**Hand-over note: visit to a heavy fabrication works**

They build press frames and machine beds, and want a self-propelled transfer cart that drives under a load, lifts it off its trestles, carries it to the next hall and sets it down. Rails would cut up their floor, and a trailing cable or exhaust is out. We would build about 30 a year.

- Payload 20 t. Every load sits on two cross-beams 2 m apart, each 200 mm wide, whose ends rest on trestles. The beams' undersides are 770 mm above the floor, with 2,200 mm clear between trestles. The load must clear the trestles by 50 mm.
- Raising takes a minute at most. The flat top is at least 3.0 x 1.6 m.
- Loads measure up to 3.0 x 2.6 m in plan. The slingers can set the marked centre of mass within 50 mm sideways and 100 mm lengthwise of the cart's middle.
- It must turn round where two 7 m aisles cross.
- The concrete is dry and level overall, but patched: one end's wheels can meet 30 mm more cross-fall than the other's.
- Loaded speed at least 18 m/min. Twenty transfers a shift, 100 m out loaded and back empty, on one overnight charge.
- People walk beside it. The operator must be able to stand clear. The cart must stop for anyone in its way within 0.5 m, and bystanders must be able to stop it.
- Grinding dust is everywhere.
- Two fitters look after it with hand tools and a 6.3 t hall crane, which must be able to lift the empty cart. Heavy service items must come out without stripping the cart.

They expect to pay about 60,000 euros.

On our side, we are a plate and welding shop with a small machine shop. This volume pays for no moulds or press tools, and only one mill takes a full-length frame, so time on it is scarce.

## Design

**What the load asks**

The payload weighs 196 kN. With about 5 t of cart, the tyres carry 245 kN, or 61 kN each on average. The deck must pass under 770 mm and then rise well above it. I set it at 700 mm with a 150 mm stroke: 70 mm of clearance going in, and 80 mm over the trestles when raised. That height governs everything below it.

**Four tyres on a patched floor**

Four wheels on a rigid frame would rock on two opposite tyres, at 245 / 2 = 123 kN each. The polyurethane tyres, 400 x 200, are rated at 78 kN. So the body stands on three points: two fixed drive wheels at one end, and the pin of a rocker that carries both wheels at the other.

The rocker has a 9 mm gap over rubber pads whose outer edges lie 249 mm from the pin. That gives 2 degrees of free swing, or about 41 mm across its 1,140 mm track.

The price of three points is that the drive wheels alone resist a sideways offset. With the load 100 mm towards them and 50 mm to one side, the worse tyre carries (107 + 24.5) / 2 + 196 x 0.05 / 1.38 = 73 kN.

**Turning loaded wheels under a low deck**

Free castors would be cheapest. But a tyre at its rating needs roughly 3.6 kN m to twist on dry concrete. With 100 mm of trail, that is 36 kN sideways at each castor, or 158 kN m about the drive axle 2.2 m away. The drives give 11 kN m. Four driven and steered units would work, but they double the motors, reducers and controllers, which the price rules out. So two wheels drive and the other two are steered by power.

A slewing ring stacked above the tyre doesn't fit. Tyre 400, running gap 10, ring with the plates above and below it 98, and screw heads 12 add up to 520 mm. The covers start at 522, and the rocker's swing lifts a wheel by 20 mm. Instead the tyre reaches up through a slot in the fork's crown, and its top stands 5 mm above the ring's lower face.

An orbital motor of 500 cm³ turns each ring through 17 and 99 teeth. At 130 bar net it gives 4,010 N m, against an estimated 3,820 with the ring's own friction. The wheels swing 75 degrees for a turn on the spot, in about 12 s.

**Driving and stopping**

At an assumed rolling resistance of 3%, the cart needs 7.4 kN. Each 3 kW motor gives 19.1 N m x 90 x 0.92 = 1,580 N m at the wheel, so the pair push with 15.8 kN. Speed is 21 m/min.

Each drive wheel sits between two spherical roller bearings in a welded bracket, and a torque arm with a rubber bush holds the reducer. The spring-applied brake gives 23 x 90 = 2,070 N m, below the reducer's 2,700. Both brakes slow 25 t at 0.83 m/s², which takes 74 mm from full speed, leaving out the motors' inertia and the reaction time.

**Lifting level with one pump**

Four screw jacks would keep the deck level by themselves. They would also need gearboxes and shafts across the battery bays, and the steering needs a pump anyway. Four cylinders of 100 mm bore share that 2.2 kW pump, which serves the price. Payload and a deck of about 1.3 t need 209 kN / 31,416 mm² = 67 bar. At 6.3 L/min the stroke takes 45 s.

Gear flow dividers meter oil to all four cylinders, both up and down. Running home at each end of the stroke brings them back into step.

The rods carry the deck but don't locate it. Each bears through a tilting saddle in a socket with 3 mm of float all round. Four 60 mm chromed posts locate the deck. Braking with the deck raised puts about 17.6 kN on them. If only two bear, each bends at 8.8 kN x 210 mm / 21,200 mm³ = 87 MPa.

**Deck and frame from plate**

The deck is a grid of 12 mm S355 ribs, 135 deep, under 12 mm plate. With a cross-beam 1.1 m from the middle and the cylinders at 620 mm, it bends at 98 kN x 0.48 m = 47 kN m. At the hatch opening the section modulus is about 455 cm³, giving 103 MPa.

The chassis is slotted plate welded on a 20 mm base. A frame with every wheel seat bored in place would take much more time on the long mill. Instead the drive brackets and the rocker are separate weldments, milled on their own and then fitted, so the full-length chassis needs only its four cylinder shelves faced and two pin bosses bored. The deck has eight seats to face.

Skin and doors are S235 sheet, laser cut and, where needed, folded. Two pairs of wheel cores are sand-cast steel, since their deep recesses would waste bar. Shafts, housings and sockets are turned. Reducers, motors, cylinders, rings, tyres and valves are bought.

**Energy, wiring and dust**

Twenty transfers take about 20 x 8.8 kN x 100 m / 0.75 = 6.5 kWh. Lifting and controls add about 3 kWh. Eight 12 V, 150 Ah sealed blocks hold 14.4 kWh at 48 V.

Blocks lifted out from above would need the deck off. They sit in four trays on slides that draw out 570 mm through side doors, and drawer connectors part as they go.

Controllers and switchgear share one cabinet at the end, with a full back wall, sealed grommets, a roof gasket and door seals. Power cables follow the main beams. Leads from lamps, scanners and limit switches go to a junction box at each corner. Hoses and leads to the steering must flex a little with the rocker's swing.

The operator drives by radio. Four laser scanners look out between body and deck, and a stop button stands on each side. Any of them drops power and closes the brakes.

**Assembly and service**

The drive units go in from below, then their motors and the rocker from above; the rocker's pin is pushed through last. Cylinders, power pack, cabinet and batteries follow, then skin and doors. The deck is craned on, and the guide sleeves are tightened from below once the posts have lined them up.

For service, four props hold the raised deck. The middle deck panel unscrews, and the power pack lifts out through the hatch beneath.

The drive brackets' bolts lie under the front cover, and a closed cover would come off only after the deck. So it has a plugged 40 mm opening over each of the eight bolts, whose heads are 30 mm wide. With the deck propped and the cart on stands, the motors are unbolted and drawn back off the reducers. The drive units then drop through their wheel wells, and the motors, 390 mm long with their shafts, follow through the same 465 mm.

The cart hangs from four lugs on the deck, with the body on the four 16 mm rod pins. About 9 kN each in double shear is some 39 MPa.

**Check against the brief**

The model that follows doesn't yet have the changes I call for below. It can't be released until the scanners, the stop buttons, the drive tyres, the steering motors and their gears' cover, the stroke, the price and the way out for the lift cylinders and the rocker are settled.

- Payload 20 t: met by calculation for the deck, 103 MPa against a yield of 355. The chassis and rocker still have to be calculated. A load test is due.
- Under 770 mm, 50 mm clear: met on a level floor, 700 lowered and 80 clear. With one drive wheel 30 mm low, tilt takes 30 x 2.04 / 1.38 = 44.3 mm at the end of a 2.6 m beam that lies 50 mm off centre: missed there, so the stroke must grow by at least 15 mm.
- Between trestles: met, 1,948 mm over the stop buttons in 2,200.
- Raising time: met, 45 s of 60.
- Flat top of 3.0 x 1.6 m: met, 3.3 x 1.85 m with small clipped corners.
- Load placing: met on a level floor, 73 kN on the worst tyre. Where the drive wheels meet the 30 mm cross-fall, a centre of mass more than about 1.6 m up takes that tyre past its 78 kN, so the target is missed for such tall loads. The drive tyres need a higher rating, to be worked out from the highest centre of mass, which the buyer must give us; harder tyres of the same size come first, though they may grip less; wider ones may scrub more in a spin and would need new brackets, since the bearing housings stand only 2 mm off the wheels.
- Turning in 7 m: the room is enough, 5.8 m for the cart and just over 6 m with the largest load off centre, if its mass lies near its middle. Spinning under full load is to be tested: rolling resistance alone takes the drives' rated 11 kN m, so the tyres' scrub must come out of their peak of 18.6. If it can't, the drives must be stronger.
- Cross-fall of 30 mm: met, 41 mm.
- Speed of 18 m/min: met, 21 m/min.
- Shift on one charge: about 10 of 14.4 kWh, to be tested. Overnight charging: met, 10 kWh / 2.4 kW = 4.2 h plus losses and the slower end of the charge.
- Stopping in 0.5 m: missed for anyone lying in the way, below the scanners' view; otherwise to be tested with the scanners' reaction time.
- Operator standing clear: met, by radio. Bystanders' stop: met for the bare cart; not shown under the widest load, which overhangs the buttons by 326 mm, so stops within reach from its edge have to be worked out.
- Dust: to be tested. The steering gears run open and need a cover, which isn't in the model yet.
- Service: met for the batteries, the power pack, the drive units and their motors; missed for the lift cylinders and the rocker, which come out only with the deck and covers off. Ways out below would cut further into the base plate, so a question to the buyer: may the crane lift the deck off for these two jobs?
- Crane: about 5 t of 6.3 estimated, to be weighed.
- Price: not costed, which must be done before release. The shared pump, two driven wheels and laser-cut plate serve it.

I accept these weak spots:

- The 20 t zone is only a diamond of 200 x 600 mm. What a tall load on a cross-fall takes from it isn't accepted: the new drive tyres must give that back.
- The overload switch trips at about 105% of payload, if losses are the assumed 15 bar; it has to be set under a weighed 20 t.

Two I don't accept. Steering at rest has 5% in hand on an estimated friction, so a grippier floor means steering while rolling: the friction must be measured on the buyer's floor, and larger steering motors fitted if it is higher. And the scanners look out nearly 600 mm above the floor, so they can miss low objects, and a person who has fallen. They must move down until they see someone lying on the floor; their new places have to be worked out, and may take room from the corner lights.

design.py (build123d, millimetres) builds the pieces and their assembly, and ends with product, the parts list, where each made piece names the folder of its shop programs. Its other words: bodies: what moves as one, the first standing still; joins: how the copies of a body hold; joints: a tree, each at 0 in the pose drawn; stops: copies that meet at the end of a range; couples: gears, screws, belts and cables; rolls: how it runs on the floor; cables: drawn only; order: each copy with the way it comes from, and how far; show: about six seconds of the product at work; along: threaded on before the wire is fixed; bends: pressed aside as the other moves; carries: the load of its use; yearly: how many are made in a year; spec: the ratings, loads, sizes and flows of such a product; drives: what moves each axis; tools: tool points with their payload. Part 1 of 6:

FILE: design.py
"""Trackless 20 t transfer cart with a hydraulic lifting deck. x across, y along (the glazed end at -y), z up."""
import math
from functools import cache

from build123d import *


# ---------------------------------------------------------------- body
LENGTH, WIDTH, HEIGHT = 3300, 1850, 700
GROUND_CLEARANCE, BASE_T, BASE_CORNER_R = 50, 20, 50
FLOOR = GROUND_CLEARANCE + BASE_T
BODY_TOP, BODY_CHAMFER, SKIN, SKIN_BEND_R, SEAM = 525, 270, 3, 3, 2
WALL_X, WALL_Y = WIDTH / 2 - 5, LENGTH / 2 - 5
CORNER_FLANGE, WEEP_D, WEEP_IN = 84, 14, 18  # a half-round weep hole at the foot of each flange, beside the seam
SIDE_PANEL_HALF = WALL_Y - BODY_CHAMFER - CORNER_FLANGE - SEAM
END_PANEL_HALF = WALL_X - BODY_CHAMFER - CORNER_FLANGE - SEAM
RAIL_W, RAIL_H, RAIL_WALL, RAIL_R = 40, 80, 6, 9
RAIL_Z = BODY_TOP - RAIL_H
RAIL_DEPTH = SKIN + RAIL_W
INNER_X, INNER_Y = WALL_X - RAIL_DEPTH, WALL_Y - RAIL_DEPTH
MITRE = 22.5
FRAME_TOP = BODY_TOP - SKIN
SIDE_SCREWS, END_SCREWS, SCREW_HIGH, SCREW_LOW = (-1260, -480, 480, 1260), (-530, 530), 490, 100
CLEAT = (40, 30, 60, 7)  # length, foot, upright and wall of an angle

# ---------------------------------------------------------------- doors; u runs to the right along a wall, seen from outside
DOOR_T, DOOR_BEND_R, DOOR_GAP, DOOR_RELIEF = 2, 2, 3, 5
DOOR_Z = (FLOOR + RAIL_Z) / 2
DOOR_H = RAIL_Z - FLOOR - 2 * DOOR_GAP
BATTERY_OPENING, END_OPENING, SERVICE_OPENING = 440, 465, (520, 1080)
LEAF_W, END_LEAF_W = BATTERY_OPENING - 1.5 * DOOR_GAP, END_OPENING - 1.5 * DOOR_GAP
SERVICE_W = SERVICE_OPENING[1] - SERVICE_OPENING[0] - 2 * DOOR_GAP
TONGUE = (40, 60, 3)  # on the first leaf, behind the second
DOOR_PAD, DOOR_NIP = (20, 60, 3), 1  # foam on the post or tongue, which a latched door squeezes
LEAF_DEPTH = RAIL_DEPTH - TONGUE[2]
JAMB_T, JAMB_GAP, SEAL_DEPTH, SEAL_SQUEEZE = 6, 6, (30, 36), 1.2  # the cabinet's doors close into a seal, drawn uncompressed
PIVOT_IN, PIVOT_D, PIVOT_HOLE = 16, 8, 8.3  # concealed pivots, from the door's edge and from its face
DOOR_SWING = 2 * math.degrees(math.atan((PIVOT_IN + DOOR_GAP) / PIVOT_IN))
LATCH_IN, PANEL_HOLE = 43, 22.5  # IEC 60947-5-1 panel hole
POST, POST_FOOT, POST_BEND_R = (40, FRAME_TOP - FLOOR - 12, 6), 50, 8
POST_U = SERVICE_OPENING[0] + 5
WINDOW, WINDOW_R, WINDOW_IN, WINDOW_LAP, GASKET_LIP, GASKET_T, PANE_T = (305, 230), 3, 84, 15, 6, 3, 4

# ---------------------------------------------------------------- fittings on the body
LAMP, LAMP_Z, LAMP_SCREWS = (200, 38, 45), 484, 60
SIDE_LAMP_U, END_LAMP_U, LEAD_HOLE = 1140, 400, 14
STOP_AT, STOP_PLATE, PLATE_SCREW_PITCH = (1165, 380), (70, 6), 52
ISOLATOR_AT, CHARGE_AT, CHARGE_HOLE = (515, 240), (-480, 410), 36.5
LIGHT_IN, LIGHT_EARS, LIGHT_LEAD_Z = 80, 64, 26
LIGHT_AT = (WALL_X - LIGHT_IN, WALL_Y - LIGHT_IN)
LIGHT_COLLAR_TOP, LIGHT_LENS_Z, LIGHT_LENS_H, LIGHT_TOP = 108, 190, 55, 372
SCANNER_IN, SCANNER_EARS, SCANNER_LEAD_IN = 30, 38, 82
SOUNDER_AT, SOUNDER_EARS = (430, -1568), 27
REAR_OPENING, REAR_HATCH_LAP = (-400, 400, 115, 415), 25  # to the steering valves, grease nipples and tow lugs

# ---------------------------------------------------------------- chassis
WEB_T, HEAVY_T, SLOT_PLAY, FACING = 12, 25, 0.4, 3  # seats on welded plate are milled so deep after welding
WEB_X, BEAM_FLANGE_X = (144, 244), (128, 260)
WEB_TOP, LAP_Z = FRAME_TOP - WEB_T, 290
FRONT_Y, BATTERY_Y, BAY_Y, REAR_Y = -1340, 470, 770, 1430
NOTCH_Y, SADDLE_TOP = BAY_Y + WEB_T / 2 + 20, 249
REAR_HALF, DOOR_ROOM_X = 730, 850
MOTOR_WINDOW, HAND_WINDOW, CENTRE_WINDOW = (280, 510, 90, 360), (570, 790, 140, 380), (-110, 110, 330, 480)
HOSE_WINDOW = (560, 645, 350, 430)
POWER_WAY, POWER_WAY_D, SIGNAL_WAY, SIGNAL_WAY_D = (360, 440), 80, (838, 489), 40
FEED_WAY_Z, BLOCK_WAY_Z, MOTOR_WAY = 210, 120, (380, 155)  # the steering's hoses
HATCH, HATCH_OPENING, HATCH_SCREW_Y = (420, 690), (234, 650), 250  # the whole power pack lifts out through it
WHEEL_WELL, FORK_WELL_R, MOTOR_WELL_R, LIFT_WELL = (262, 880, -1315, -850), 295, 75, (290, 790, 530, 710)
WHEEL_PAD_X, WHEEL_PAD_Z, WHEEL_PAD_RIBS = (530, 850), 440, (565, 800)
WHEEL_PAD_Y = (FRONT_Y + WEB_T / 2, -BAY_Y - WEB_T / 2)
SHELF_X, SHELF_Z, SHELF_RIBS, SHELF_SEAT = (470, 820), 433, (482, 806), (498, 790, -110, 110)
SHELF_L = BAY_Y - BATTERY_Y - WEB_T
LEDGE, LEDGE_GAP, ROOF_GASKET = (26, 5), 4, (9, 25, 6)  # round the top of the cabinet; the gasket lies between two insets
TOW_LUG, TOW_EYE, TOW_Z = (100, 100), 32, 370
STOW_AT, NIPPLE_AT = (820, 250), (380, 500)

# ---------------------------------------------------------------- wheels and drive units
WHEEL_D, WHEEL_W, CORE_D = 400, 200, 280
CORE_SEAT, TYRE_BAND_T = CORE_D + 0.3, 10
CORE_HUB_D, CORE_RIM_D, CORE_RECESS, CORE_DRAFT, CORE_FILLET = 155, 250, 85, 3, 10
AXLE_Z, DRIVE_X, DRIVE_Y = WHEEL_D / 2, 690, -1100
CHEEK_IN, CHEEK_R, BRACKET = 112, 130, (300, 400)
CHEEK_OUT = CHEEK_IN + HEAVY_T
CHEEK_FACE, CHEEK_SEAT_D = CHEEK_OUT + FACING, 236
BRACKET_Z = WHEEL_PAD_Z - HEAVY_T
BRACKET_BOLTS = [(x, y) for x in (-65, 65) for y in (-150, 150)]
BRACKET_DOWELS, DOWEL_D = [(0, -110), (0, 110)], 16
DOWEL_PRESS, DOWEL_SLIP = DOWEL_D - 0.02, DOWEL_D + 0.05
HOUSING_D, HOUSING_FLANGE_D, HOUSING_PCD, HOUSING_IN, HOUSING_OUT = 170, 230, 200, 102, 155
MAIN_BEARING, MAIN_BEARING_IN, BEARING_FLOAT = (80, 140, 33), 115, 0.8  # ISO 15, 22216
MAIN_BEARING_OUT = MAIN_BEARING_IN + MAIN_BEARING[2]
WHEEL_SEAL, COVER_SEAL = (100, 125, 12), (70, 90, 10)  # ISO 6194
LOCKNUT = (80, 105, 15)  # ISO 2982 KM16, M80 x 2
COVER_T, COVER_CAP_D, COVER_OUT, NIPPLE_ANGLE = 10, 150, 178, 60  # each cover's grease nipple looks up and aft, to the service door
WHEEL_SEAT, WHEEL_KEY, WHEEL_KEY_DEPTH = 90, (25, 14, 160), (9, 5.4)  # DIN 6885
REDUCER_SEAT, REDUCER_KEY, REDUCER_KEY_DEPTH = 60, (18, 11, 140), (7, 4.4)  # DIN 6885
REDUCER_X, REDUCER_W, REDUCER_R, REDUCER_NOSE, REDUCER_PCD, RATIO = 395, 200, 130, 230, 165, 90
REDUCER_IN = DRIVE_X - REDUCER_X - REDUCER_W / 2
SHAFT_INNER_END, SHAFT_OUTER_END = -REDUCER_IN - REDUCER_W + 3, MAIN_BEARING_OUT + 17
ARM_T, ARM_REACH, ARM_ANGLE, ARM_R, ARM_EYE_R, ARM_BORE = 15, 200, 30, 105, 56, 100  # the arm leans aft
ARM_BUSH, ARM_COLLAR = (40, 80, 80), (70, 10)  # the rubber bears 2.2 MPa at the rated torque and 3.8 at the peak
ARM_EYE = ARM_BUSH[1] - 0.08
END_WASHER = (21, 80, 10)
MOTOR_D, MOTOR_L, MOTOR_FLANGE, MOTOR_PILOT, MOTOR_BOLTS, MOTOR_SHAFT = 190, 230, (200, 14), (180, 4), 152, (28, 60)  # IEC 60072 flange FF215
BRAKE, ENCODER, TERMINAL_BOX_Z, PHASE_PITCH = (160, 65), (58, 35), 135, 28
RELEASE_ARM, RELEASE_ANGLE = (30, 104), 30  # the brake's hand release: its place along the brake, and its reach

# ---------------------------------------------------------------- rocker and steered wheels
FORK_X, FORK_Y = 570, (BAY_Y + REAR_Y) / 2
CROWN_D, PLATE_T, CROWN_SLOT = 496, 20, (216, 280)  # the slot's ends clear the tread by 23
LEG_HALF, LEG_R = 170, 70
RING_BORE, RING_H, RING_RACE_D, RING_STEP, RING_PCD = 342, 56, 414, 9.5, (368, 455)
RING_Z, PILOT_H, PILOT_PLAY, RING_SEAT_D = 395, 4, 0.1, 420  # both ring seats are faced after welding, round a pilot
CROWN_Z, ROCKER_SEAT_Z = RING_Z + PILOT_H - HEAVY_T, RING_Z + RING_H
ROCKER_Z = ROCKER_SEAT_Z - PILOT_H
ROCKER_HALF, ROCKER_TOP_HALF, ROCKER_SIDE_Y, ROCKER_BOTTOM, ROCKER_TIP_Z, ROCKER_BELLY = 730, (790, 290), 270, 260, 380, 300
# The rocker swings freely through 2 degrees each way, 40 across the track. Only then does a foot meet its rubber pad, which cushions the steel stop.
ROCKER_PAD, PAD_GAP = (110, 400, 15), 9
ROCKER_FOOT_Z = SADDLE_TOP + ROCKER_PAD[2] + PAD_GAP
ROCKER_WEB_X, ROCKER_WEB_Z, ROCKER_INSIDE = sum(WEB_X) / 2, ROCKER_FOOT_Z + PLATE_T, 2 * ROCKER_SIDE_Y - PLATE_T
PIVOT_Z, PIN_D, BOSS_D, ROCKER_BOSS_L, FRAME_BOSS_L = 365, 70, 110, 50, 60
ROCKER_BOSS_Y, ROCKER_BUSH_D, ROCKER_BUSH_FLANGE, END_PLAY = 285, 85, (105, 7.5), 0.5
SHIM_T = 5  # each shim is chosen, from 2 to 8 thick, to suit the two weldments
FRAME_BOSS_Y = ROCKER_BOSS_Y + ROCKER_BUSH_FLANGE[1] + SHIM_T + END_PLAY
PIN_L, FORK_AXLE_L = 2 * (FRAME_BOSS_Y + FRAME_BOSS_L), 2 * CHEEK_OUT
ROCK = 2.4
KEEPER, KEEPER_INNER, KEEPER_OUTER = (120, 36, 8), 18, 45
CARRIER_BEARING, CARRIER_SLEEVE_D, CARRIER_BORE = (70, 125, 38), 82, 110  # ISO 15, BS2-2214-2RS

# ---------------------------------------------------------------- steering
MODULE, PRESSURE_ANGLE, RING_TEETH, PINION_TEETH, ROOT_FILLET, BACKLASH = 5, 20, 99, 17, 2, 0.2  # backlash of each gear
GEAR_CENTRES, PINION_ANGLE = MODULE * (RING_TEETH + PINION_TEETH) / 2, 35  # the pinion stands inboard of its fork, and so far round to the rear
PINION_IN, PINION_AFT = GEAR_CENTRES * math.cos(math.radians(PINION_ANGLE)), GEAR_CENTRES * math.sin(math.radians(PINION_ANGLE))
PINION_X, PINION_Y = FORK_X - PINION_IN, FORK_Y + PINION_AFT
STEER_Z, FORK_ROOM_R = 347, 232
# One turned housing holds the motor's pilot and the pinion's bearing in line. It hangs in the rocker top, with a window toward the slewing ring.
PINION_HOUSING_D, PINION_HOUSING_PLAY, PINION_FLANGE, PINION_FLANGE_PCD = 140, 0.2, (185, 16), 162
PINION_ROOM, PINION_WINDOW = (102, 45), (30, 20, 98)  # bore and floor; the window's distance from the axis, its sill and its head
STEER_PILOT, STEER_PCD, STEER_SHAFT, STEER_SHOULDER, STEER_KEY = 82.5, 106.4, (32, 58), 9, (10, 45, 3.3)  # ISO 3019-1 pilot A; DIN 6885
PINION_HUB, PINION_H, PINION_SEAT_L, PINION_RECESS, PINION_WASHER = (60, 42), 85, STEER_SHAFT[1] + 2, 42, (9, 70, 6)
PINION_BEARING, PINION_STEP = (60, 110, 22), (70, 92)  # ISO 15, 6212-2RS: above the teeth, it takes 70% of their force
STEER_BLOCK, STEER_BLOCK_Y, STEER_STATION = (100, 150, 80), 1540, 35
STEER_BLOCK_SCREWS = [(x, STEER_BLOCK_Y + y) for x in (-68, 68) for y in (-63, 63)]

# ---------------------------------------------------------------- deck
DECK_T, DECK_CLIP, DECK_SEAM_AT, DECK_SEAM = 12, 80, 330, 4
DECK_UNDER = HEIGHT - DECK_T
RIM_H, RIM_T, RIM_IN = 65, 10, 8
RIM_X, RIM_Y, RIM_CLIP = WIDTH / 2 - RIM_IN, LENGTH / 2 - RIM_IN, 75
DECK_FRAME_CLIP, RIB_H = 60, 135
DECK_FRAME_Z = DECK_UNDER - RIB_H
LIFT_LUG_Y, LIFT_LUG, LASH_LUG, LUG_T = 1050, (56, 22, 22), (36, 44, 16), 15  # on the crane, the body hangs on the four rod pins
LIFT_X, GUIDE_X, LIFT_Y, STROKE = 580, 720, (BATTERY_Y + BAY_Y) / 2, 150
LONG_RIB_X = (130, DECK_SEAM_AT, (LIFT_X + GUIDE_X) / 2)
CROSS_RIB_Y = (DECK_SEAM_AT, LIFT_Y - 80, LIFT_Y + 80, LIFT_LUG_Y)
LOAD_PAD, LOAD_PAD_Z = (GUIDE_X - LIFT_X - WEB_T, CROSS_RIB_Y[2] - CROSS_RIB_Y[1] - WEB_T), 600
DECK_FRAME_X = GUIDE_X + LOAD_PAD[0] / 2 + WEB_T
DECK_FRAME_Y = DECK_FRAME_X + (LENGTH - WIDTH) / 2
REST_X, REST_Y = LONG_RIB_X[-1], (FRONT_Y, -BATTERY_Y, BATTERY_Y, REAR_Y)
# A rest pad has a shape factor of 6.9 and bears 7 MPa; 20 t on one square metre puts 62 kN, or 5.1 MPa, on the most loaded one.
REST_BASE, REST_RUBBER, REST_FOOT, REST_SCREWS, REST_HOLE = (160, 120, WEB_T), (110, 110, 4), (120, 120, WEB_T), 68, 7
DECK_FLANGE_T, DECK_FLANGE_Y = 10, CROSS_RIB_Y[1] - WEB_T / 2  # the ribs' top flange under the loose middle panel
WELD_SLOT, DECK_SCREW_IN = (140, 30), 30
PANEL_EYES = (1000, 400)  # plugged M12 threads for the eyebolts that lift the middle panel

# ---------------------------------------------------------------- lift
BORE_D, ROD_D, BARREL_D, BARREL_Z, GLAND_TOP = 100, 70, 125, 145, 505
SHELF_TOP = SHELF_Z + HEAVY_T - FACING
CYLINDER_FLANGE, CYLINDER_BOLTS = (144, 200, 30), (100, 156)
PISTON_Z, PISTON_H, SPARE_STROKE = 170, 110, 2  # the piston with its stop tube; the spare stroke lies below, so it runs home once the deck is on its pads
# Each rod pushes through a tilting saddle, which slides on a PTFE-lined washer and floats 3 each way: it carries the deck and does not locate it.
ROD_END_D, ROD_TOP, SEAT_FLOAT, SLIDE_WASHER = 50, 578, 3, (32, 54, 1.5)
SADDLE_D, SADDLE_R, SADDLE_Z = 48, 40, (572, 585)
ROD_PIN, ROD_PIN_Z, ROD_EYE = (16, 70), 542, 24  # the pin's play is more than the spare stroke, so no rod pulls the deck onto its pads
MOUNT_D, MOUNT_T, MOUNT_PCD, MOUNT_BODY_D, SOCKET_Z, FOOT_Z = 110, 14, 90, 72, 520, 540
# The cylinders keep the deck level. The posts locate it and take its side loads, each in one short bush that lets it lean by 1 degree.
POST_D, POST_BOTTOM, POST_TOP, GUIDE_BUSH, WIPER = 60, 260, 580, (61, 75, 50), (60, 70, 7)
SLEEVE_D, SLEEVE_TOP, SLEEVE_FLANGE, SLEEVE_PCD, SLEEVE_HOLE, POST_WAY = 90, 520, (130, 18), 106, 14.5, 66
BUSH_PRESS = 0.1  # a plastic bush's bore closes by as much
LIMIT, LIMIT_GAP = (18, 50), 2  # IEC 60947-5-2 barrel
LIMIT_LOW, LIMIT_HIGH = 2, 8  # just short of each end of the stroke, a post's end covers the lower switch or uncovers the upper one
LIMIT_Z = (POST_BOTTOM + LIMIT_LOW, POST_BOTTOM + STROKE - LIMIT_HIGH)
LIMIT_BRACKET, LIMIT_BRACKET_X = (60, 200, 8), 780
VALVE_BLOCK, VALVE_PORTS = (90, 50), {"piston": -12, "rod": 12}
PACK_MOUNTS, PACK_MOUNT, PACK_AXIS_Z = [(x, y) for x in (-85, 85) for y in (-190, 300)], (40, 25), 195
PACK_Y, PACK_PORT_X, PACK_TOP, TANK = -25, 48, 260, (200, 260, 200)
DIVIDER, DIVIDER_Y, DIVIDER_ENDS = (220, 200, 90), 615, {"piston": 1, "rod": -1}  # one divider feeds the piston sides and one the rod sides; each has its end of the cart
DIVIDER_SCREWS = [(x, y) for x in (-80, 80) for y in (-115, 115)]
DIVIDER_FAR, DIVIDER_NEAR, DIVIDER_INLET, DIVIDER_DRAIN = (72, -80), (80, LIFT_Y - DIVIDER_Y), (PACK_PORT_X, 75), (-PACK_PORT_X, 75)
# For service four props stand in sockets over the cross members, their forks round a rib of the raised deck. They are stowed behind the service doors.
PROP, PROP_FORK, PROP_EYE_AT, PROP_SOCKET, PROP_SCREWS, PROP_PLAY = (50, 155, 20), (WEB_T + 2, 40, 6), 80, (110, 60, 20), 42, 1

# ---------------------------------------------------------------- batteries and cabinet
CELL, CELL_X, CELL_POLE_IN, CELL_POLE_H = (483, 170, 240), 355, 35, 18
TRAY_Y, TRAY_W, TRAY_WALL, TRAY_END_W, TRAY_EAR = 213, 350, 100, 200, 20
TRAY_ENDS = (CELL_X - 11, CELL_X + CELL[0] + 11)
TRAY_X = (TRAY_ENDS[0] - TRAY_EAR, TRAY_ENDS[1] + TRAY_EAR)
SLIDE_X, SLIDE_Y, SLIDE_W, SLIDE_H, SLIDE_BASE_T, SLIDE_SCREWS_X, TRAY_TRAVEL = (260, 870), 135, 60, 30, 6, (380, 600, 820), 570
CELL_Y = CELL[1] / 2 + 1
TRAY_Z = FLOOR + SLIDE_H
CELL_Z = TRAY_Z + SKIN
STRAP_W, STRAP_SCREW_Z = 40, 80
HANDLE, FITTING_Z = (160, 14, 45), 40  # centres, bar and stand-off; the height of handle and plug on the tray
CONNECTOR, CONNECTOR_FACE, CONNECTOR_POLE_Y, CONNECTOR_SCREW_Y = (96, 40), 304, 32, 60
STRAP_PAD, STRAP_GAP = (440, STRAP_W, 5), 4
CONTROL_PLATE, CABINET_T, CONTROL_SPACER = (-500, 500, 85, 400), 5, (9, 20, 15)
CONTROL_Y = FRONT_Y - WEB_T / 2 - CONTROL_SPACER[2] - CABINET_T
CONTROL_SCREWS = [(u, v) for u in (-482, 482) for v in (105, 210)]
CONTROLLER, POWER_ROW = (220, 150, 60), 300
CONTROLLER_U = {s: s * POWER_WAY[0] - 25 for s in (-1, 1)}  # both stand the same way round, with their phase studs under the cable way
SWITCHGEAR, SWITCHGEAR_PITCH = (60, 100, 60), 72
FUSE_U, PLUS_U, PUMP_FUSE_U, PUMP_U, MINUS_U, BUSBAR_U = SWITCHGEAR_U = [(k - 2.5) * SWITCHGEAR_PITCH for k in range(6)]
DIN_RAIL, DIN_ROW, DIN_SCREWS = (-470, 150), 150, (-455, -170, 80)  # EN 60715 TH35 x 7.5
DIN_DEVICES = {"Branch fuses": (-430, 45), "Converter": (-370, 55), "Terminal block": (-250, 150), "Radio receiver": (-120, 70), "PLC": (0, 130),
               "Precharge unit": (81, 28), "Safety relay": (120, 45)}
DIN_DEPTH = 70
BOARD, BOARD_U, STANDOFF_H, HEADER_H = (140, 80, 1.6), {"steering": 235, "brakes and lift": 385}, 10, 10
BOARD_HOLES = [(x, y) for x in (-65, 0, 65) for y in (-35, 35)]
BOARD_SUPPLY, BOARD_INPUTS, BOARD_OUTPUTS = (-50, -28), (25, -28), [(x, 28) for x in (-45, -15, 15, 45)]
CONSOLE_Y, CONSOLE_Z, CONSOLE_LEG, CONSOLE_FOOT = -1540, (160, 430), 80, 50
CONSOLES = {"screen": (-345, -45), "buttons": (65, 265)}  # each lifts out through its door, on wing screws and plug-in leads
GAUGE_WING = 100  # the screen's console runs on so far behind the door post, and carries the gauge there
CONSOLE_SCREWS = {kind: [(u, CONSOLE_Y - 30) for u in (u0 + CONSOLE_LEG / 2, u1 - CONSOLE_LEG / 2)] for kind, (u0, u1) in CONSOLES.items()}
SCREEN, SCREEN_AT, GAUGE_AT, BUTTONS_AT = (230, 170), (-215, 300), (15, 260), [(190, v) for v in (215, 270, 325)]
JUNCTION, JUNCTION_AT, JUNCTION_EARS, JUNCTION_PITCH = (160, 80, 56), (620, 300), 90, 20
DRAIN_D, DRAIN_AT, CLAMP_HOLE = 10, (560, -1500), 6.8  # a clamp hole takes a hold-down screw on the mill
BAY_DRAINS = [(120, y) for y in (-LIFT_Y, 0, LIFT_Y)]  # beside the power pack and each flow divider, whose bays lie under the hatch and the covers' seams

CLEARANCE = {3: 3.4, 4: 4.5, 5: 5.5, 6: 6.6, 8: 9, 10: 11, 12: 13.5, 16: 17.5, 20: 22}  # ISO 273
COUNTERSINK = {6: 14.4, 10: 22.4, 12: 26.9}  # for ISO 10642 heads
PITCH = {3: 0.5, 4: 0.7, 5: 0.8, 6: 1, 8: 1.25, 10: 1.5, 12: 1.75, 16: 2, 20: 2.5}
X, Y, Z = Vector(1, 0, 0), Vector(0, 1, 0), Vector(0, 0, 1)
SIDES = (-1, 1)
CORNERS = [(sx, sy) for sy in SIDES for sx in SIDES]
CUT = Mode.SUBTRACT
UPWARD = (Align.CENTER, Align.CENTER, Align.MIN)


# ================================================================ features
def ring_of(count, pcd, start=0):
    turns = [math.radians(start + k * 360 / count) for k in range(count)]
    return [(pcd / 2 * math.cos(a), pcd / 2 * math.sin(a)) for a in turns]


def grid_of(wide, high, at=(0, 0)):
    return [(at[0] + sx * wide / 2, at[1] + sy * high / 2) for sx, sy in CORNERS]


def both_sides(points):
    return [(s * x, y) for x, y in points for s in SIDES]


def patch(x0, x1, y0, y1, r=0, mode=Mode.ADD):
    """A rectangle between these edges, in the open sketch."""
    with Locations(((x0 + x1) / 2, (y0 + y1) / 2)):
        if r:
            RectangleRounded(abs(x1 - x0), abs(y1 - y0), r, mode=mode)
        else:
            Rectangle(abs(x1 - x0), abs(y1 - y0), mode=mode)


def patches(x0, x1, y0, y1, r=0):
    """A cut-out and its mirror image."""
    for s in SIDES:
        patch(s * x0, s * x1, y0, y1, r, CUT)


def block(xs, ys, zs, mode=Mode.ADD):
    with Locations((min(xs), min(ys), min(zs))):
        Box(abs(xs[1] - xs[0]), abs(ys[1] - ys[0]), abs(zs[1] - zs[0]), align=Align.MIN, mode=mode)


def boss(d, length, *starts, way=Z, mode=Mode.ADD):
    with Locations(*[Plane(Vector(start), z_dir=way) for start in starts or [(0, 0, 0)]]):
        Cylinder(d / 2, length, align=UPWARD, mode=mode)


def holes(d, points):
    with Locations(*points):
        Hole(d / 2)


def blind_taps(d, depth, starts, way):
    boss(d, depth, *starts, way=way, mode=CUT)
    boss(d - PITCH[d], depth + 3 * PITCH[d], *starts, way=way, mode=CUT)


def half_section(*points):
    """The section of a turned piece, from (diameter, z) corners."""
    with BuildSketch(Plane.XZ) as section:
        Polygon(*[(d / 2, z) for d, z in points], align=None)
    return section.sketch


def sleeve_section(bore, d, length, edge=0.5, z=0):
    return half_section((bore + 2 * edge, z), (d - 2 * edge, z), (d, z + edge), (d, z + length - edge), (d - 2 * edge, z + length),
                        (bore + 2 * edge, z + length), (bore, z + length - edge), (bore, z + edge))


def folded_section(plane, points, t, r):
    """Sheet of thickness t that lies left of a chain of points, with inner bend radius r."""
    line = [Vector(p) for p in points]
    ways = [(b - a).normalized() for a, b in zip(line, line[1:])]
    lefts = [Z.cross(way) for way in ways]
    other = [p + (a + b) * t / (1 + a.dot(b)) for p, a, b in zip(line, [lefts[0], *lefts], [*lefts, lefts[-1]])]
    with BuildSketch(plane) as section:
        Polygon(*[(p.X, p.Y) for p in line + other[::-1]], align=None)
        for k in range(1, len(line) - 1):
            turns_left = ways[k - 1].cross(ways[k]).Z > 0
            for corner, radius in ((line[k], r + t * turns_left), (other[k], r + t * (not turns_left))):
                fillet(section.vertices().sort_by_distance(corner)[0], radius)
    return section.sketch


def gear_outline(teeth, root_fillet=0):
    """Involute teeth, the first of them on +x."""
    pitch_r, angle = MODULE * teeth / 2, math.radians(PRESSURE_ANGLE)
    base_r, root_r, tip_r = pitch_r * math.cos(angle), pitch_r - 1.25 * MODULE, pitch_r + MODULE
    involute = lambda a: math.tan(a) - a
    half = lambda r: (math.pi * MODULE / 2 - BACKLASH) / (2 * pitch_r) + involute(angle) - involute(math.acos(min(base_r / r, 1)))
    point = lambda r, a: (r * math.cos(a), r * math.sin(a))
    foot_r = max(base_r, root_r)
    with BuildSketch() as tooth:
        with BuildLine():
            right, left = [ThreePointArc(*[point(r, s * half(r)) for r in (foot_r, pitch_r, tip_r)]) for s in SIDES]
            ThreePointArc(right @ 1, (tip_r, 0), left @ 1)
            Polyline(right @ 0, *[(root_r - MODULE, (flank @ 0).Y) for flank in (right, left)], left @ 0)
        make_face()
    with BuildSketch() as gear:
        Circle(root_r)
        with PolarLocations(0, teeth):
            add(tooth.sketch)
        if root_fillet:
            fillet(gear.vertices().filter_by(lambda v: Vector(v).length < root_r + 0.01 and abs(v.Y) > 0.01), root_fillet)
    return gear.sketch


def mitre_ends(length, depth, height):
    """Cuts a bar along x, whose outer face is y = 0, to one side of an octagon."""
    run = (depth + 1) * math.tan(math.radians(MITRE))
    with BuildSketch() as keep:
        Polygon((-length / 2, 0), (length / 2, 0), (length / 2 - run, depth + 1), (run - length / 2, depth + 1), align=None)
    extrude(keep.sketch, height, dir=Z, mode=Mode.INTERSECT)


def plain_plate(wide, high, t):
    with BuildPart() as plate:
        with BuildSketch():
            Rectangle(wide, high)
        extrude(amount=t)
    return plate.part


def plain_ring(bore, d, length, edge=0.5):
    with BuildPart() as ring:
        revolve(sleeve_section(bore, d, length, edge), Axis.Z)
    return ring.part


def cut_washer(bore, d, t):
    with BuildPart() as washer:
        with BuildSketch():
            Circle(d / 2)
            Circle(bore / 2, mode=CUT)
        extrude(amount=t)
    return washer.part


# ================================================================ chassis
HINGE_U = {"battery": BATTERY_OPENING - DOOR_GAP - PIVOT_IN, "service": SERVICE_OPENING[1] - DOOR_GAP - PIVOT_IN, "end": END_OPENING - DOOR_GAP - PIVOT_IN}
SIDE_PIVOTS = [s * HINGE_U[kind] for kind in ("battery", "service") for s in SIDES]
END_PIVOTS = [s * HINGE_U["end"] for s in SIDES]
EAR_RUN = LIGHT_EARS * math.sqrt(0.5)
BASE_TAPS = {
    6: [*both_sides([(WALL_X - PIVOT_IN, u) for u in SIDE_PIVOTS]), *[(u, PIVOT_IN - WALL_Y) for u in END_PIVOTS],
        *[(sx * (LIGHT_AT[0] + s * EAR_RUN), sy * (LIGHT_AT[1] - s * EAR_RUN)) for sx, sy in CORNERS for s in SIDES],
        *[(sx * x, sy * TRAY_Y + s * SLIDE_Y) for sx, sy in CORNERS for s in SIDES for x in SLIDE_SCREWS_X]],
    8: [*PACK_MOUNTS, *[(x, s * DIVIDER_Y + y) for s in SIDES for x, y in DIVIDER_SCREWS], *STEER_BLOCK_SCREWS, *CONSOLE_SCREWS["screen"], *CONSOLE_SCREWS["buttons"]]}
REST_TAPS, PROP_TAPS = [[s * REST_X + k * half for s in SIDES for k in SIDES] for half in (REST_SCREWS, PROP_SCREWS)]
EDGE_TAP_DEPTH = 16
JUNCTION_TAPS = both_sides([(JUNCTION_AT[0] + k * JUNCTION_EARS, JUNCTION_AT[1]) for k in SIDES])
FLANGE_X, FLANGE_Y = sum(BEAM_FLANGE_X) / 2, (FRONT_Y + WEB_T / 2 + NOTCH_Y) / 2
HATCH_SCREWS, FLANGE_TAPS = grid_of(2 * FLANGE_X, 2 * HATCH_SCREW_Y), [(0, s * HATCH_SCREW_Y - FLANGE_Y) for s in SIDES]
HOSE_WAYS = {BAY_Y: [(0, FEED_WAY_Z)], REAR_Y: [(0, BLOCK_WAY_Z), *both_sides([MOTOR_WAY])]}
WEB_TAPS, STOW_TAPS = both_sides([(TRAY_Y + s * CONNECTOR_SCREW_Y, TRAY_Z + FITTING_Z) for s in SIDES]), both_sides([STOW_AT])


@cache
def make_base_plate():
    with BuildPart() as plate:
        with BuildSketch():
            RectangleRounded(WIDTH, LENGTH, BASE_CORNER_R)
            patches(*WHEEL_WELL, r=15)
            with Locations(*both_sides([(FORK_X, FORK_Y)])):
                Circle(FORK_WELL_R, mode=CUT)
            with Locations(*both_sides([(PINION_X, PINION_Y)])):
                Circle(MOTOR_WELL_R, mode=CUT)
            for s in SIDES:
                patches(*LIFT_WELL[:2], s * LIFT_WELL[2], s * LIFT_WELL[3], r=30)
        extrude(amount=BASE_T)
        for d, points in BASE_TAPS.items():
            holes(d, points)
        holes(DRAIN_D, both_sides([DRAIN_AT, *BAY_DRAINS]))
    return plate.part


@cache
def make_beam_web():
    with BuildPart() as web:
        with BuildSketch() as side:
            front, rear, low = FRONT_Y + WEB_T / 2, REAR_Y - WEB_T / 2, SADDLE_TOP - WEB_T
            Polygon((front, FLOOR), (rear, FLOOR), (rear, low), (NOTCH_Y, low), (NOTCH_Y, WEB_TOP), (front, WEB_TOP), align=None)
            for y in (BATTERY_Y, BAY_Y):
                patches(y - (WEB_T + SLOT_PLAY) / 2, y + (WEB_T + SLOT_PLAY) / 2, LAP_Z, WEB_TOP)
            patches(*HOSE_WINDOW, r=20)
            with Locations(*[(y, LAP_Z) for y in (DRIVE_Y + 50, -TRAY_Y, TRAY_Y)]):
                SlotOverall(320, 200, mode=CUT)
        extrude(amount=WEB_T)
        holes(6, WEB_TAPS)
    return web.part


@cache
def make_beam_flange():
    with BuildPart() as flange:
        with BuildSketch():
            Rectangle(BEAM_FLANGE_X[1] - BEAM_FLANGE_X[0], NOTCH_Y - FRONT_Y - WEB_T / 2)
        extrude(amount=WEB_T)
        holes(6, FLANGE_TAPS)
    return flange.part


@cache
def make_beam_saddle():
    return plain_plate(BEAM_FLANGE_X[1] - BEAM_FLANGE_X[0], REAR_Y - WEB_T / 2 - NOTCH_Y, WEB_T)


def member_outline(slotted, half=DOOR_ROOM_X):
    """A cross member: full width behind the top rail, set back behind the doors."""
    patch(-half, half, FLOOR, RAIL_Z)
    patch(-INNER_X, INNER_X, RAIL_Z, FRAME_TOP)
    with Locations(*both_sides([SIGNAL_WAY])):
        Circle(SIGNAL_WAY_D / 2, mode=CUT)
    if slotted:
        for x in WEB_X:
            patches(x - (WEB_T + SLOT_PLAY) / 2, x + (WEB_T + SLOT_PLAY) / 2, FLOOR, LAP_Z)
        patches(BEAM_FLANGE_X[0] - SLOT_PLAY, BEAM_FLANGE_X[1] + SLOT_PLAY, WEB_TOP, FRAME_TOP)


def member_edge_taps(xs):
    blind_taps(6, EDGE_TAP_DEPTH, [(x, FRAME_TOP, WEB_T / 2) for x in xs], -Y)


@cache
def make_cross_member():
    with BuildPart() as member:
        with BuildSketch():
            member_outline(slotted=True)
            patch(*CENTRE_WINDOW, 20, CUT)
            patches(*MOTOR_WINDOW, r=15)
            patches(*HAND_WINDOW, r=40)
        extrude(amount=WEB_T)
        member_edge_taps(REST_TAPS + PROP_TAPS)
        holes(POWER_WAY_D, both_sides([POWER_WAY]))
        holes(8, STOW_TAPS)
    return member.part


FRONT_TAPS = {5: JUNCTION_TAPS, 8: CONTROL_SCREWS}


@cache
def make_front_member():
    """The cabinet's back wall. Its grommets are packed with sealing compound once the cables are in."""
    with BuildPart() as member:
        with BuildSketch():
            member_outline(slotted=False, half=WALL_X - SKIN)
        extrude(amount=WEB_T)
        member_edge_taps(REST_TAPS)
        holes(POWER_WAY_D, [*both_sides([POWER_WAY]), (0, POWER_WAY[1])])
        for d, points in FRONT_TAPS.items():
            holes(d, points)
    return member.part


@cache
def make_pivot_member():
    with BuildPart() as member:
        with BuildSketch():
            member_outline(slotted=True)
            patches(*MOTOR_WINDOW, r=40)
            with Locations((0, PIVOT_Z)):
                Circle((BOSS_D + SLOT_PLAY) / 2, mode=CUT)
        extrude(amount=WEB_T)
        member_edge_taps(PROP_TAPS)
        holes(POWER_WAY_D, HOSE_WAYS[BAY_Y])
        holes(8, STOW_TAPS)
    return member.part


REAR_TAPS = {5: JUNCTION_TAPS, 6: both_sides([NIPPLE_AT])}


@cache
def make_rear_member():
    with BuildPart() as member:
        with BuildSketch():
            patch(-REAR_HALF, REAR_HALF, FLOOR, FRAME_TOP)
            with Locations((0, PIVOT_Z)):
                Circle((BOSS_D + SLOT_PLAY) / 2, mode=CUT)
        extrude(amount=WEB_T)
        member_edge_taps(REST_TAPS)
        holes(POWER_WAY_D, HOSE_WAYS[REAR_Y])
        for d, points in REAR_TAPS.items():
            holes(d, points)
    return member.part


@cache
def make_tow_lug():
    reach, high = TOW_LUG
    with BuildPart() as lug:
        with BuildSketch() as side:
            patch(0, reach, -high / 2, high / 2)
            fillet(side.vertices().group_by(Axis.X)[-1], 40)
        extrude(amount=PLATE_T)
        holes(TOW_EYE, [(reach - 42, 0)])
    return lug.part


@cache
def make_wheel_pad():
    with BuildPart() as pad:
        with BuildSketch():
            patch(WHEEL_PAD_X[0] - DRIVE_X, WHEEL_PAD_X[1] - DRIVE_X, WHEEL_PAD_Y[0] - DRIVE_Y, WHEEL_PAD_Y[1] - DRIVE_Y)
        extrude(amount=HEAVY_T)
        holes(CLEARANCE[20], BRACKET_BOLTS)
        holes(DOWEL_SLIP, BRACKET_DOWELS)
    return pad.part


@cache
def make_pad_rib():
    return plain_plate(WHEEL_PAD_Y[1] - WHEEL_PAD_Y[0], FRAME_TOP - WHEEL_PAD_Z - HEAVY_T, WEB_T)


SLEEVE_SCREWS = ring_of(4, SLEEVE_PCD, 45)  # driven from below once the deck is on and its posts have lined the sleeves up
SHELF_HOLES = [(GUIDE_X - LIFT_X + x, y) for x, y in SLEEVE_SCREWS]
SHELF_CLAMPS, SHELF_SEAT_R = grid_of(220, 256, ((GUIDE_X - LIFT_X) / 2, 0)), 25


@cache
def make_cylinder_shelf():
    x0, x1, y0, y1 = SHELF_SEAT
    with BuildPart() as shelf:
        with BuildSketch():
            patch(SHELF_X[0] - LIFT_X, SHELF_X[1] - LIFT_X, -SHELF_L / 2, SHELF_L / 2)
            Circle(BARREL_D / 2 + 0.5, mode=CUT)
        extrude(amount=HEAVY_T)
        with BuildSketch(Plane.XY.offset(HEAVY_T)):  # the four seats are faced to one plane
            patch(x0 - LIFT_X, x1 - LIFT_X, y0, y1, SHELF_SEAT_R)
        extrude(amount=-FACING, mode=CUT)
        holes(POST_WAY, [(GUIDE_X - LIFT_X, 0)])
        holes(16, grid_of(*CYLINDER_BOLTS))
        holes(SLEEVE_HOLE, SHELF_HOLES)
        holes(CLAMP_HOLE, SHELF_CLAMPS)
    return shelf.part


@cache
def make_shelf_rib():
    return plain_plate(SHELF_L, FRAME_TOP - SHELF_Z - HEAVY_T, WEB_T)


@cache
def make_switch_bracket():
    wide, high, t = LIMIT_BRACKET
    with BuildPart() as bracket:
        with BuildSketch() as face:
            patch(-wide / 2, wide / 2, SHELF_Z - high, SHELF_Z)
            fillet(face.vertices().group_by(Axis.Y)[0], 10)
        extrude(amount=t)
        holes(LIMIT[0] + 0.5, [(0, z) for z in LIMIT_Z])
    return bracket.part


BOSS_TAP_DEPTH, FRAME_BOSS_BORE = 18, PIN_D + 0.25


@cache
def make_frame_boss():
    with BuildPart() as ring:
        revolve(sleeve_section(FRAME_BOSS_BORE, BOSS_D, FRAME_BOSS_L, 1), Axis.Z)
        blind_taps(8, BOSS_TAP_DEPTH, [(s * KEEPER_OUTER, 0, FRAME_BOSS_L) for s in SIDES], -Z)
    return ring.part


RAIL_LENGTHS = {"end": 2 * (WALL_X - SKIN - BODY_CHAMFER), "side": 2 * (WALL_Y - SKIN - BODY_CHAMFER), "corner": BODY_CHAMFER * math.sqrt(2)}


def rail_holes(screws, lamp_u, pivots):
    """Size, mouths and direction of a top rail's tapped holes, and the mouths of its lamp leads' holes."""
    taps = [(6, [(u, 0, SCREW_HIGH - RAIL_Z) for u in screws], Y),
            (5, [(s * lamp_u + k * LAMP_SCREWS, 0, LAMP_Z - RAIL_Z) for s in SIDES for k in SIDES], Y),
            (6, [(u, PIVOT_IN - SKIN, 0) for u in pivots], Z),
            (5, [(s * SCANNER_EARS, SCANNER_IN - SKIN, RAIL_H) for s in SIDES], -Z)]
    return taps, [(s * lamp_u, 0, LAMP_Z - RAIL_Z) for s in SIDES]


RAIL_HOLES = {"side": rail_holes(SIDE_SCREWS, SIDE_LAMP_U, SIDE_PIVOTS), "end": rail_holes(END_SCREWS, END_LAMP_U, END_PIVOTS)}


def top_rail(kind):
    with BuildPart() as rail:
        with BuildSketch(Plane.YZ):
            patch(0, RAIL_W, 0, RAIL_H, RAIL_R)
            patch(RAIL_WALL, RAIL_W - RAIL_WALL, RAIL_WALL, RAIL_H - RAIL_WALL, RAIL_R - RAIL_WALL, CUT)
        extrude(amount=RAIL_LENGTHS[kind] / 2 + 1, both=True)
        mitre_ends(RAIL_LENGTHS[kind], RAIL_W, RAIL_H)
        if kind in RAIL_HOLES:
            taps, leads = RAIL_HOLES[kind]
            for d, mouths, way in taps:
                boss(d, RAIL_WALL + 1, *mouths, way=way, mode=CUT)
            boss(LEAD_HOLE, RAIL_W, *leads, way=Y, mode=CUT)
    return rail.part


@cache
def make_side_rail():
    return top_rail("side")


@cache
def make_end_rail():
    return top_rail("end")


@cache
def make_corner_rail():
    return top_rail("corner")


CORNER_FACE, CORNER_RUN = BODY_CHAMFER * math.sqrt(2), CORNER_FLANGE * math.sqrt(0.5)
CORNER_LINE = [(-CORNER_FACE / 2 - CORNER_RUN, CORNER_RUN), (-CORNER_FACE / 2, 0), (CORNER_FACE / 2, 0), (CORNER_FACE / 2 + CORNER_RUN, CORNER_RUN)]
POST_LINE = [(POST[1], 0), (0, 0), (0, -POST_FOOT)]


@cache
def make_corner_plate():
    with BuildPart() as plate:
        extrude(folded_section(Plane.XY, CORNER_LINE, SKIN, SKIN_BEND_R), BODY_TOP - FLOOR, dir=Z)
        boss(LEAD_HOLE, SKIN, (0, 0, LIGHT_LEAD_Z), way=Y, mode=CUT)
        for s, edge in zip(SIDES, (CORNER_LINE[0], CORNER_LINE[-1])):
            along, inward = Vector(s, 1).normalized(), Vector(-s, 1).normalized()
            boss(WEEP_D, SKIN + 2, Vector(edge) - along * WEEP_IN - inward, way=inward, mode=CUT)
    return plate.part


@cache
def make_door_post():
    with BuildPart() as post:
        extrude(folded_section(Plane.YZ, POST_LINE, POST[2], POST_BEND_R), POST[0] / 2, both=True)
    return post.part


@cache
def make_cleat():
    length, foot, high, wall = CLEAT
    with BuildPart() as cleat:
        with BuildSketch(Plane.YZ):
            Polygon((0, 0), (foot, 0), (foot, wall), (wall, wall), (wall, high), (0, high), align=None)
        extrude(amount=length / 2, both=True)
        boss(6, wall, (0, 0, SCREW_LOW - FLOOR), way=Y, mode=CUT)
    return cleat.part


@cache
def make_door_jamb():
    return plain_plate(RAIL_W, RAIL_Z - FLOOR, JAMB_T)


@cache
def make_door_pad():
    return plain_plate(*DOOR_PAD)


CABINET_BACK, INNER_CLIP = FRONT_Y - WEB_T / 2, BODY_CHAMFER - RAIL_W * (2 - math.sqrt(2))
LEDGE_TOP, LEDGE_SCREW_IN = FRAME_TOP - LEDGE_GAP, sum(ROOF_GASKET[:2]) / 2
LEDGE_SCREWS = both_sides([(200, CABINET_BACK - LEDGE_SCREW_IN), (200, LEDGE_SCREW_IN - INNER_Y), (570, LEDGE_SCREW_IN - INNER_Y),
                           (745, 745 + INNER_CLIP + LEDGE_SCREW_IN * math.sqrt(2) - INNER_X - INNER_Y)])


def cabinet_plan(inset):
    """The top of the cabinet, so far inside its rails and its back wall."""
    with BuildSketch() as plan:
        Rectangle(2 * (INNER_X - inset), 2 * (INNER_Y - inset))
        chamfer(plan.vertices(), INNER_CLIP - inset * (2 - math.sqrt(2)))
        patch(-INNER_X, INNER_X, -INNER_Y, CABINET_BACK - inset, mode=Mode.INTERSECT)
    return plan.sketch


def cabinet_frame(outer, inner, t, hole):
    with BuildPart() as frame:
        extrude(cabinet_plan(outer), t, dir=Z)
        extrude(cabinet_plan(inner), t, dir=Z, mode=CUT)
        holes(hole, LEDGE_SCREWS)
    return frame.part


@cache
def make_roof_ledge():
    return cabinet_frame(0, *LEDGE, hole=6)


@cache
def make_roof_gasket():
    return cabinet_frame(*ROOF_GASKET, hole=CLEARANCE[6])


# ================================================================ skin
STOP_TAPS, ISOLATOR_TAPS = [grid_of(PLATE_SCREW_PITCH, PLATE_SCREW_PITCH, centre) for centre in (STOP_AT, ISOLATOR_AT)]
REAR_HATCH_SCREWS = [(u, v) for u in (REAR_OPENING[0] + 20, 0, REAR_OPENING[1] - 20) for v in (REAR_OPENING[2] - REAR_HATCH_LAP / 2, REAR_OPENING[3] + REAR_HATCH_LAP / 2)]


def wall_panel(half, screws, lamp_u, openings=(), fittings=(), taps=(), hatch=False):
    with BuildPart() as panel:
        with BuildSketch():
            patch(-half, half, FLOOR, BODY_TOP)
            for u0, u1 in openings:
                patch(u0, u1, FLOOR, RAIL_Z, mode=CUT)
            if hatch:
                patch(*REAR_OPENING, 20, CUT)
        extrude(amount=SKIN)
        holes(CLEARANCE[6], [(u, v) for u in screws for v in (SCREW_LOW, SCREW_HIGH)] + (REAR_HATCH_SCREWS if hatch else []))
        holes(CLEARANCE[5], [(s * lamp_u + k * LAMP_SCREWS, LAMP_Z) for s in SIDES for k in SIDES])
        holes(LEAD_HOLE, both_sides([(lamp_u, LAMP_Z)]))
        for d, point in fittings:
            holes(d, [point])
        if taps:
            holes(4, taps)
    return panel.part


SIDE_OPENINGS = [(-SERVICE_OPENING[1], -SERVICE_OPENING[0]), (-BATTERY_OPENING, BATTERY_OPENING), SERVICE_OPENING]


@cache
def make_left_panel():
    return wall_panel(SIDE_PANEL_HALF, SIDE_SCREWS, SIDE_LAMP_U, SIDE_OPENINGS, [(PANEL_HOLE, STOP_AT), (CHARGE_HOLE, CHARGE_AT)], STOP_TAPS)


@cache
def make_right_panel():
    return wall_panel(SIDE_PANEL_HALF, SIDE_SCREWS, SIDE_LAMP_U, SIDE_OPENINGS, [(PANEL_HOLE, STOP_AT)], STOP_TAPS)


@cache
def make_front_panel():
    return wall_panel(END_PANEL_HALF, END_SCREWS, END_LAMP_U, [(-END_OPENING, END_OPENING)], [(PANEL_HOLE, ISOLATOR_AT)], ISOLATOR_TAPS)


@cache
def make_rear_panel():
    return wall_panel(END_PANEL_HALF, END_SCREWS, END_LAMP_U, hatch=True)


@cache
def make_rear_hatch():
    u0, u1, low, high = REAR_OPENING
    with BuildPart() as hatch:
        with BuildSketch():
            patch(u0 - REAR_HATCH_LAP, u1 + REAR_HATCH_LAP, low - REAR_HATCH_LAP, high + REAR_HATCH_LAP, 10)
        extrude(amount=SKIN)
        holes(CLEARANCE[6], REAR_HATCH_SCREWS)
    return hatch.part

COVER_X, COVER_Y, COVER_CLIP, COVER_NOTCH_R = INNER_X - 1, INNER_Y - 1, math.ceil(INNER_CLIP), 42
SOUNDER_TAPS = [(SOUNDER_AT[0], SOUNDER_AT[1] + s * SOUNDER_EARS) for s in SIDES]
SOUNDER_LEAD = (SOUNDER_AT[0] + 95, SOUNDER_AT[1])
BOLT_WAY_D, BOLT_WAYS = 40, both_sides([(DRIVE_X + x, DRIVE_Y + y) for x, y in BRACKET_BOLTS])  # plugged openings over the drive brackets' bolts
COVER_LEADS = {"Middle cover": both_sides([(WALL_X - SCANNER_LEAD_IN, 0)]), "Front cover": [(0, SCANNER_LEAD_IN - WALL_Y), SOUNDER_LEAD], "Rear cover": [(0, WALL_Y - SCANNER_LEAD_IN)]}


def top_cover(y0, y1, members, leads, screws=(), taps=(), hatch=False, ways=()):
    with BuildPart() as cover:
        with BuildSketch() as plan:
            Rectangle(2 * COVER_X, 2 * COVER_Y)
            chamfer(plan.vertices(), COVER_CLIP)
            patch(-COVER_X, COVER_X, y0 + SEAM / 2, y1 - SEAM / 2, mode=Mode.INTERSECT)
            with Locations(*grid_of(2 * LIFT_X, 2 * LIFT_Y), *grid_of(2 * GUIDE_X, 2 * LIFT_Y)):
                Circle(COVER_NOTCH_R, mode=CUT)
            if hatch:
                RectangleRounded(*HATCH_OPENING, 20, mode=CUT)
        extrude(amount=SKIN)
        holes(CLEARANCE[6], [(x, y) for y in members for x in (REST_TAPS if y in REST_Y else PROP_TAPS)] + list(screws))
        holes(LEAD_HOLE, leads)
        if taps:
            holes(3, taps)
        if ways:
            holes(BOLT_WAY_D, ways)
    return cover.part


@cache
def make_front_cover():
    return top_cover(-WALL_Y, -LIFT_Y, (FRONT_Y, -BAY_Y), COVER_LEADS["Front cover"], LEDGE_SCREWS, SOUNDER_TAPS, ways=BOLT_WAYS)


@cache
def make_middle_cover():
    return top_cover(-LIFT_Y, LIFT_Y, (-BATTERY_Y, BATTERY_Y), COVER_LEADS["Middle cover"], HATCH_SCREWS, hatch=True)


@cache
def make_service_hatch():
    with BuildPart() as hatch:
        with BuildSketch():
            RectangleRounded(*HATCH, 10)
        extrude(amount=SKIN)
        holes(CLEARANCE[6], HATCH_SCREWS)
    return hatch.part


@cache
def make_rear_cover():
    return top_cover(LIFT_Y, WALL_Y, (BAY_Y, REAR_Y), COVER_LEADS["Rear cover"])


# A door is a folded tray: its face is z = 0, its hinge edge lies toward +x. Its corners are filled with seam sealer before painting.
DOORS = {"service": (SERVICE_W, RAIL_DEPTH), "battery": (LEAF_W, LEAF_DEPTH), "end": (END_LEAF_W, LEAF_DEPTH)}  # width, and depth of the post or tongue behind
WINDOW_X = WINDOW_IN + (WINDOW[0] - END_LEAF_W) / 2


def door_line(span, depth):
    return [(span / 2, -depth), (span / 2, 0), (-span / 2, 0), (-span / 2, -depth)]


def door_size(kind, latch):
    wide, depth = DOORS[kind]
    return wide, depth - latch * (DOOR_PAD[2] - DOOR_NIP)


def door(kind, latch):
    wide, depth = door_size(kind, latch)
    with BuildPart() as tray:
        for plane, span, length in ((Plane.XZ, wide, DOOR_H), (Plane.YZ, DOOR_H, wide)):
            extrude(folded_section(plane, door_line(span, depth), DOOR_T, DOOR_BEND_R), length / 2 - DOOR_RELIEF, both=True)
        boss(PIVOT_HOLE, DOOR_H, (wide / 2 - PIVOT_IN, -DOOR_H / 2, -PIVOT_IN), way=Y, mode=CUT)
        if latch:
            holes(PANEL_HOLE, [(LATCH_IN - wide / 2, 0)])
        if kind == "end":
            with BuildSketch():
                with Locations((WINDOW_X, 0)):
                    RectangleRounded(*WINDOW, WINDOW_R)
            extrude(amount=-DOOR_T, mode=CUT)
    return tray.part


@cache
def make_service_door():
    return door("service", latch=True)


@cache
def make_battery_door():
    return door("battery", latch=True)


@cache
def make_battery_leaf():
    return door("battery", latch=False)


@cache
def make_glazed_door():
    return door("end", latch=True)


@cache
def make_glazed_leaf():
    return door("end", latch=False)


@cache
def make_door_tongue():
    return plain_plate(*TONGUE)


@cache
def make_window_gasket():
    with BuildPart() as gasket:
        with BuildSketch():
            RectangleRounded(WINDOW[0] + 2 * WINDOW_LAP, WINDOW[1] + 2 * WINDOW_LAP, 8)
            RectangleRounded(WINDOW[0] - 2 * GASKET_LIP, WINDOW[1] - 2 * GASKET_LIP, 3, mode=CUT)
        extrude(amount=GASKET_T)
    return gasket.part


@cache
def make_window_pane():
    with BuildPart() as pane:
        with BuildSketch():
            RectangleRounded(WINDOW[0] + 2 * WINDOW_LAP, WINDOW[1] + 2 * WINDOW_LAP, 8)
        extrude(amount=PANE_T)
    return pane.part


@cache
def make_stop_plate():
    with BuildPart() as plate:
        with BuildSketch():
            RectangleRounded(STOP_PLATE[0], STOP_PLATE[0], 4)
        extrude(amount=STOP_PLATE[1])
        Hole(PANEL_HOLE / 2)
        holes(CLEARANCE[4], grid_of(PLATE_SCREW_PITCH, PLATE_SCREW_PITCH))
    return plate.part


@cache
def make_rest_base():
    with BuildPart() as base:
        with BuildSketch():
            RectangleRounded(*REST_BASE[:2], 6)
        extrude(amount=REST_BASE[2])
        holes(REST_HOLE, both_sides([(REST_SCREWS, 0)]))
    return base.part


@cache
def make_rest_rubber():
    """Natural rubber, 60 Shore A."""
    return plain_plate(*REST_RUBBER)


# ================================================================ deck
SEAM_IN, SEAM_OUT = DECK_SEAM_AT - DECK_SEAM / 2, DECK_SEAM_AT + DECK_SEAM / 2


@cache
def make_deck_corner_panel():
    with BuildPart() as panel:
        with BuildSketch() as plan:
            patch(SEAM_OUT, WIDTH / 2, SEAM_OUT, LENGTH / 2)
            chamfer(plan.vertices().sort_by_distance((0, 0, 0))[-1], DECK_CLIP)
        extrude(amount=DECK_T)
    return panel.part


@cache
def make_deck_end_panel():
    return plain_plate(2 * SEAM_IN, LENGTH / 2 - SEAM_OUT, DECK_T)


DECK_SCREWS = both_sides([(x - DECK_SCREW_IN, s * (DECK_SEAM_AT - DECK_SCREW_IN)) for x in (DECK_SEAM_AT, DECK_FRAME_X - WEB_T / 2) for s in SIDES])


@cache
def make_deck_middle_panel():
    """Comes off to reach the power pack."""
    with BuildPart() as panel:
        with BuildSketch():
            Rectangle(WIDTH, 2 * SEAM_IN)
        extrude(amount=DECK_T)
        with Locations(*[(x, y, DECK_T) for x, y in DECK_SCREWS]):
            CounterSinkHole(CLEARANCE[10] / 2, COUNTERSINK[10] / 2, counter_sink_angle=90)
        holes(12, grid_of(*PANEL_EYES))
    return panel.part


@cache
def make_deck_flange():
    """Lies in the ribs under the middle panel, and laps under the welded panels, which are joined to it round its slots"""
    inner, seam, rest = LONG_RIB_X
    lap = (DECK_SEAM_AT + DECK_FLANGE_Y) / 2
    with BuildPart() as flange:
        with BuildSketch():
            Rectangle(2 * (DECK_FRAME_X - WEB_T), 2 * DECK_FLANGE_Y)
            RectangleRounded(*HATCH_OPENING, 20, mode=CUT)
            with Locations(*[(x, s * lap) for x in (0, *[k * (a + b) / 2 for a, b in ((inner, seam), (seam, rest)) for k in SIDES]) for s in SIDES]):
                SlotOverall(WELD_SLOT[0], WELD_SLOT[1], mode=CUT)
        extrude(amount=DECK_FLANGE_T)
        holes(10, DECK_SCREWS)
        holes(CLEARANCE[16], grid_of(*PANEL_EYES))  # room for the eyebolts' ends
    return flange.part


# Length over the outer face, thickness and height of the mitred flat bars.
DECK_BARS = {"rim side": (2 * (RIM_Y - RIM_CLIP), RIM_T, RIM_H), "rim end": (2 * (RIM_X - RIM_CLIP), RIM_T, RIM_H), "rim corner": (RIM_CLIP * math.sqrt(2), RIM_T, RIM_H),
             "frame side": (2 * (DECK_FRAME_Y - DECK_FRAME_CLIP), WEB_T, RIB_H), "frame end": (2 * (DECK_FRAME_X - DECK_FRAME_CLIP), WEB_T, RIB_H),
             "frame corner": (DECK_FRAME_CLIP * math.sqrt(2), WEB_T, RIB_H)}


def deck_bar(kind):
    length, t, high = DECK_BARS[kind]
    with BuildPart() as bar:
        with BuildSketch(Plane.YZ):
            patch(0, t, 0, high)
        extrude(amount=length / 2 + 1, both=True)
        mitre_ends(length, t, high)
    return bar.part


@cache
def make_rim_side():
    return deck_bar("rim side")
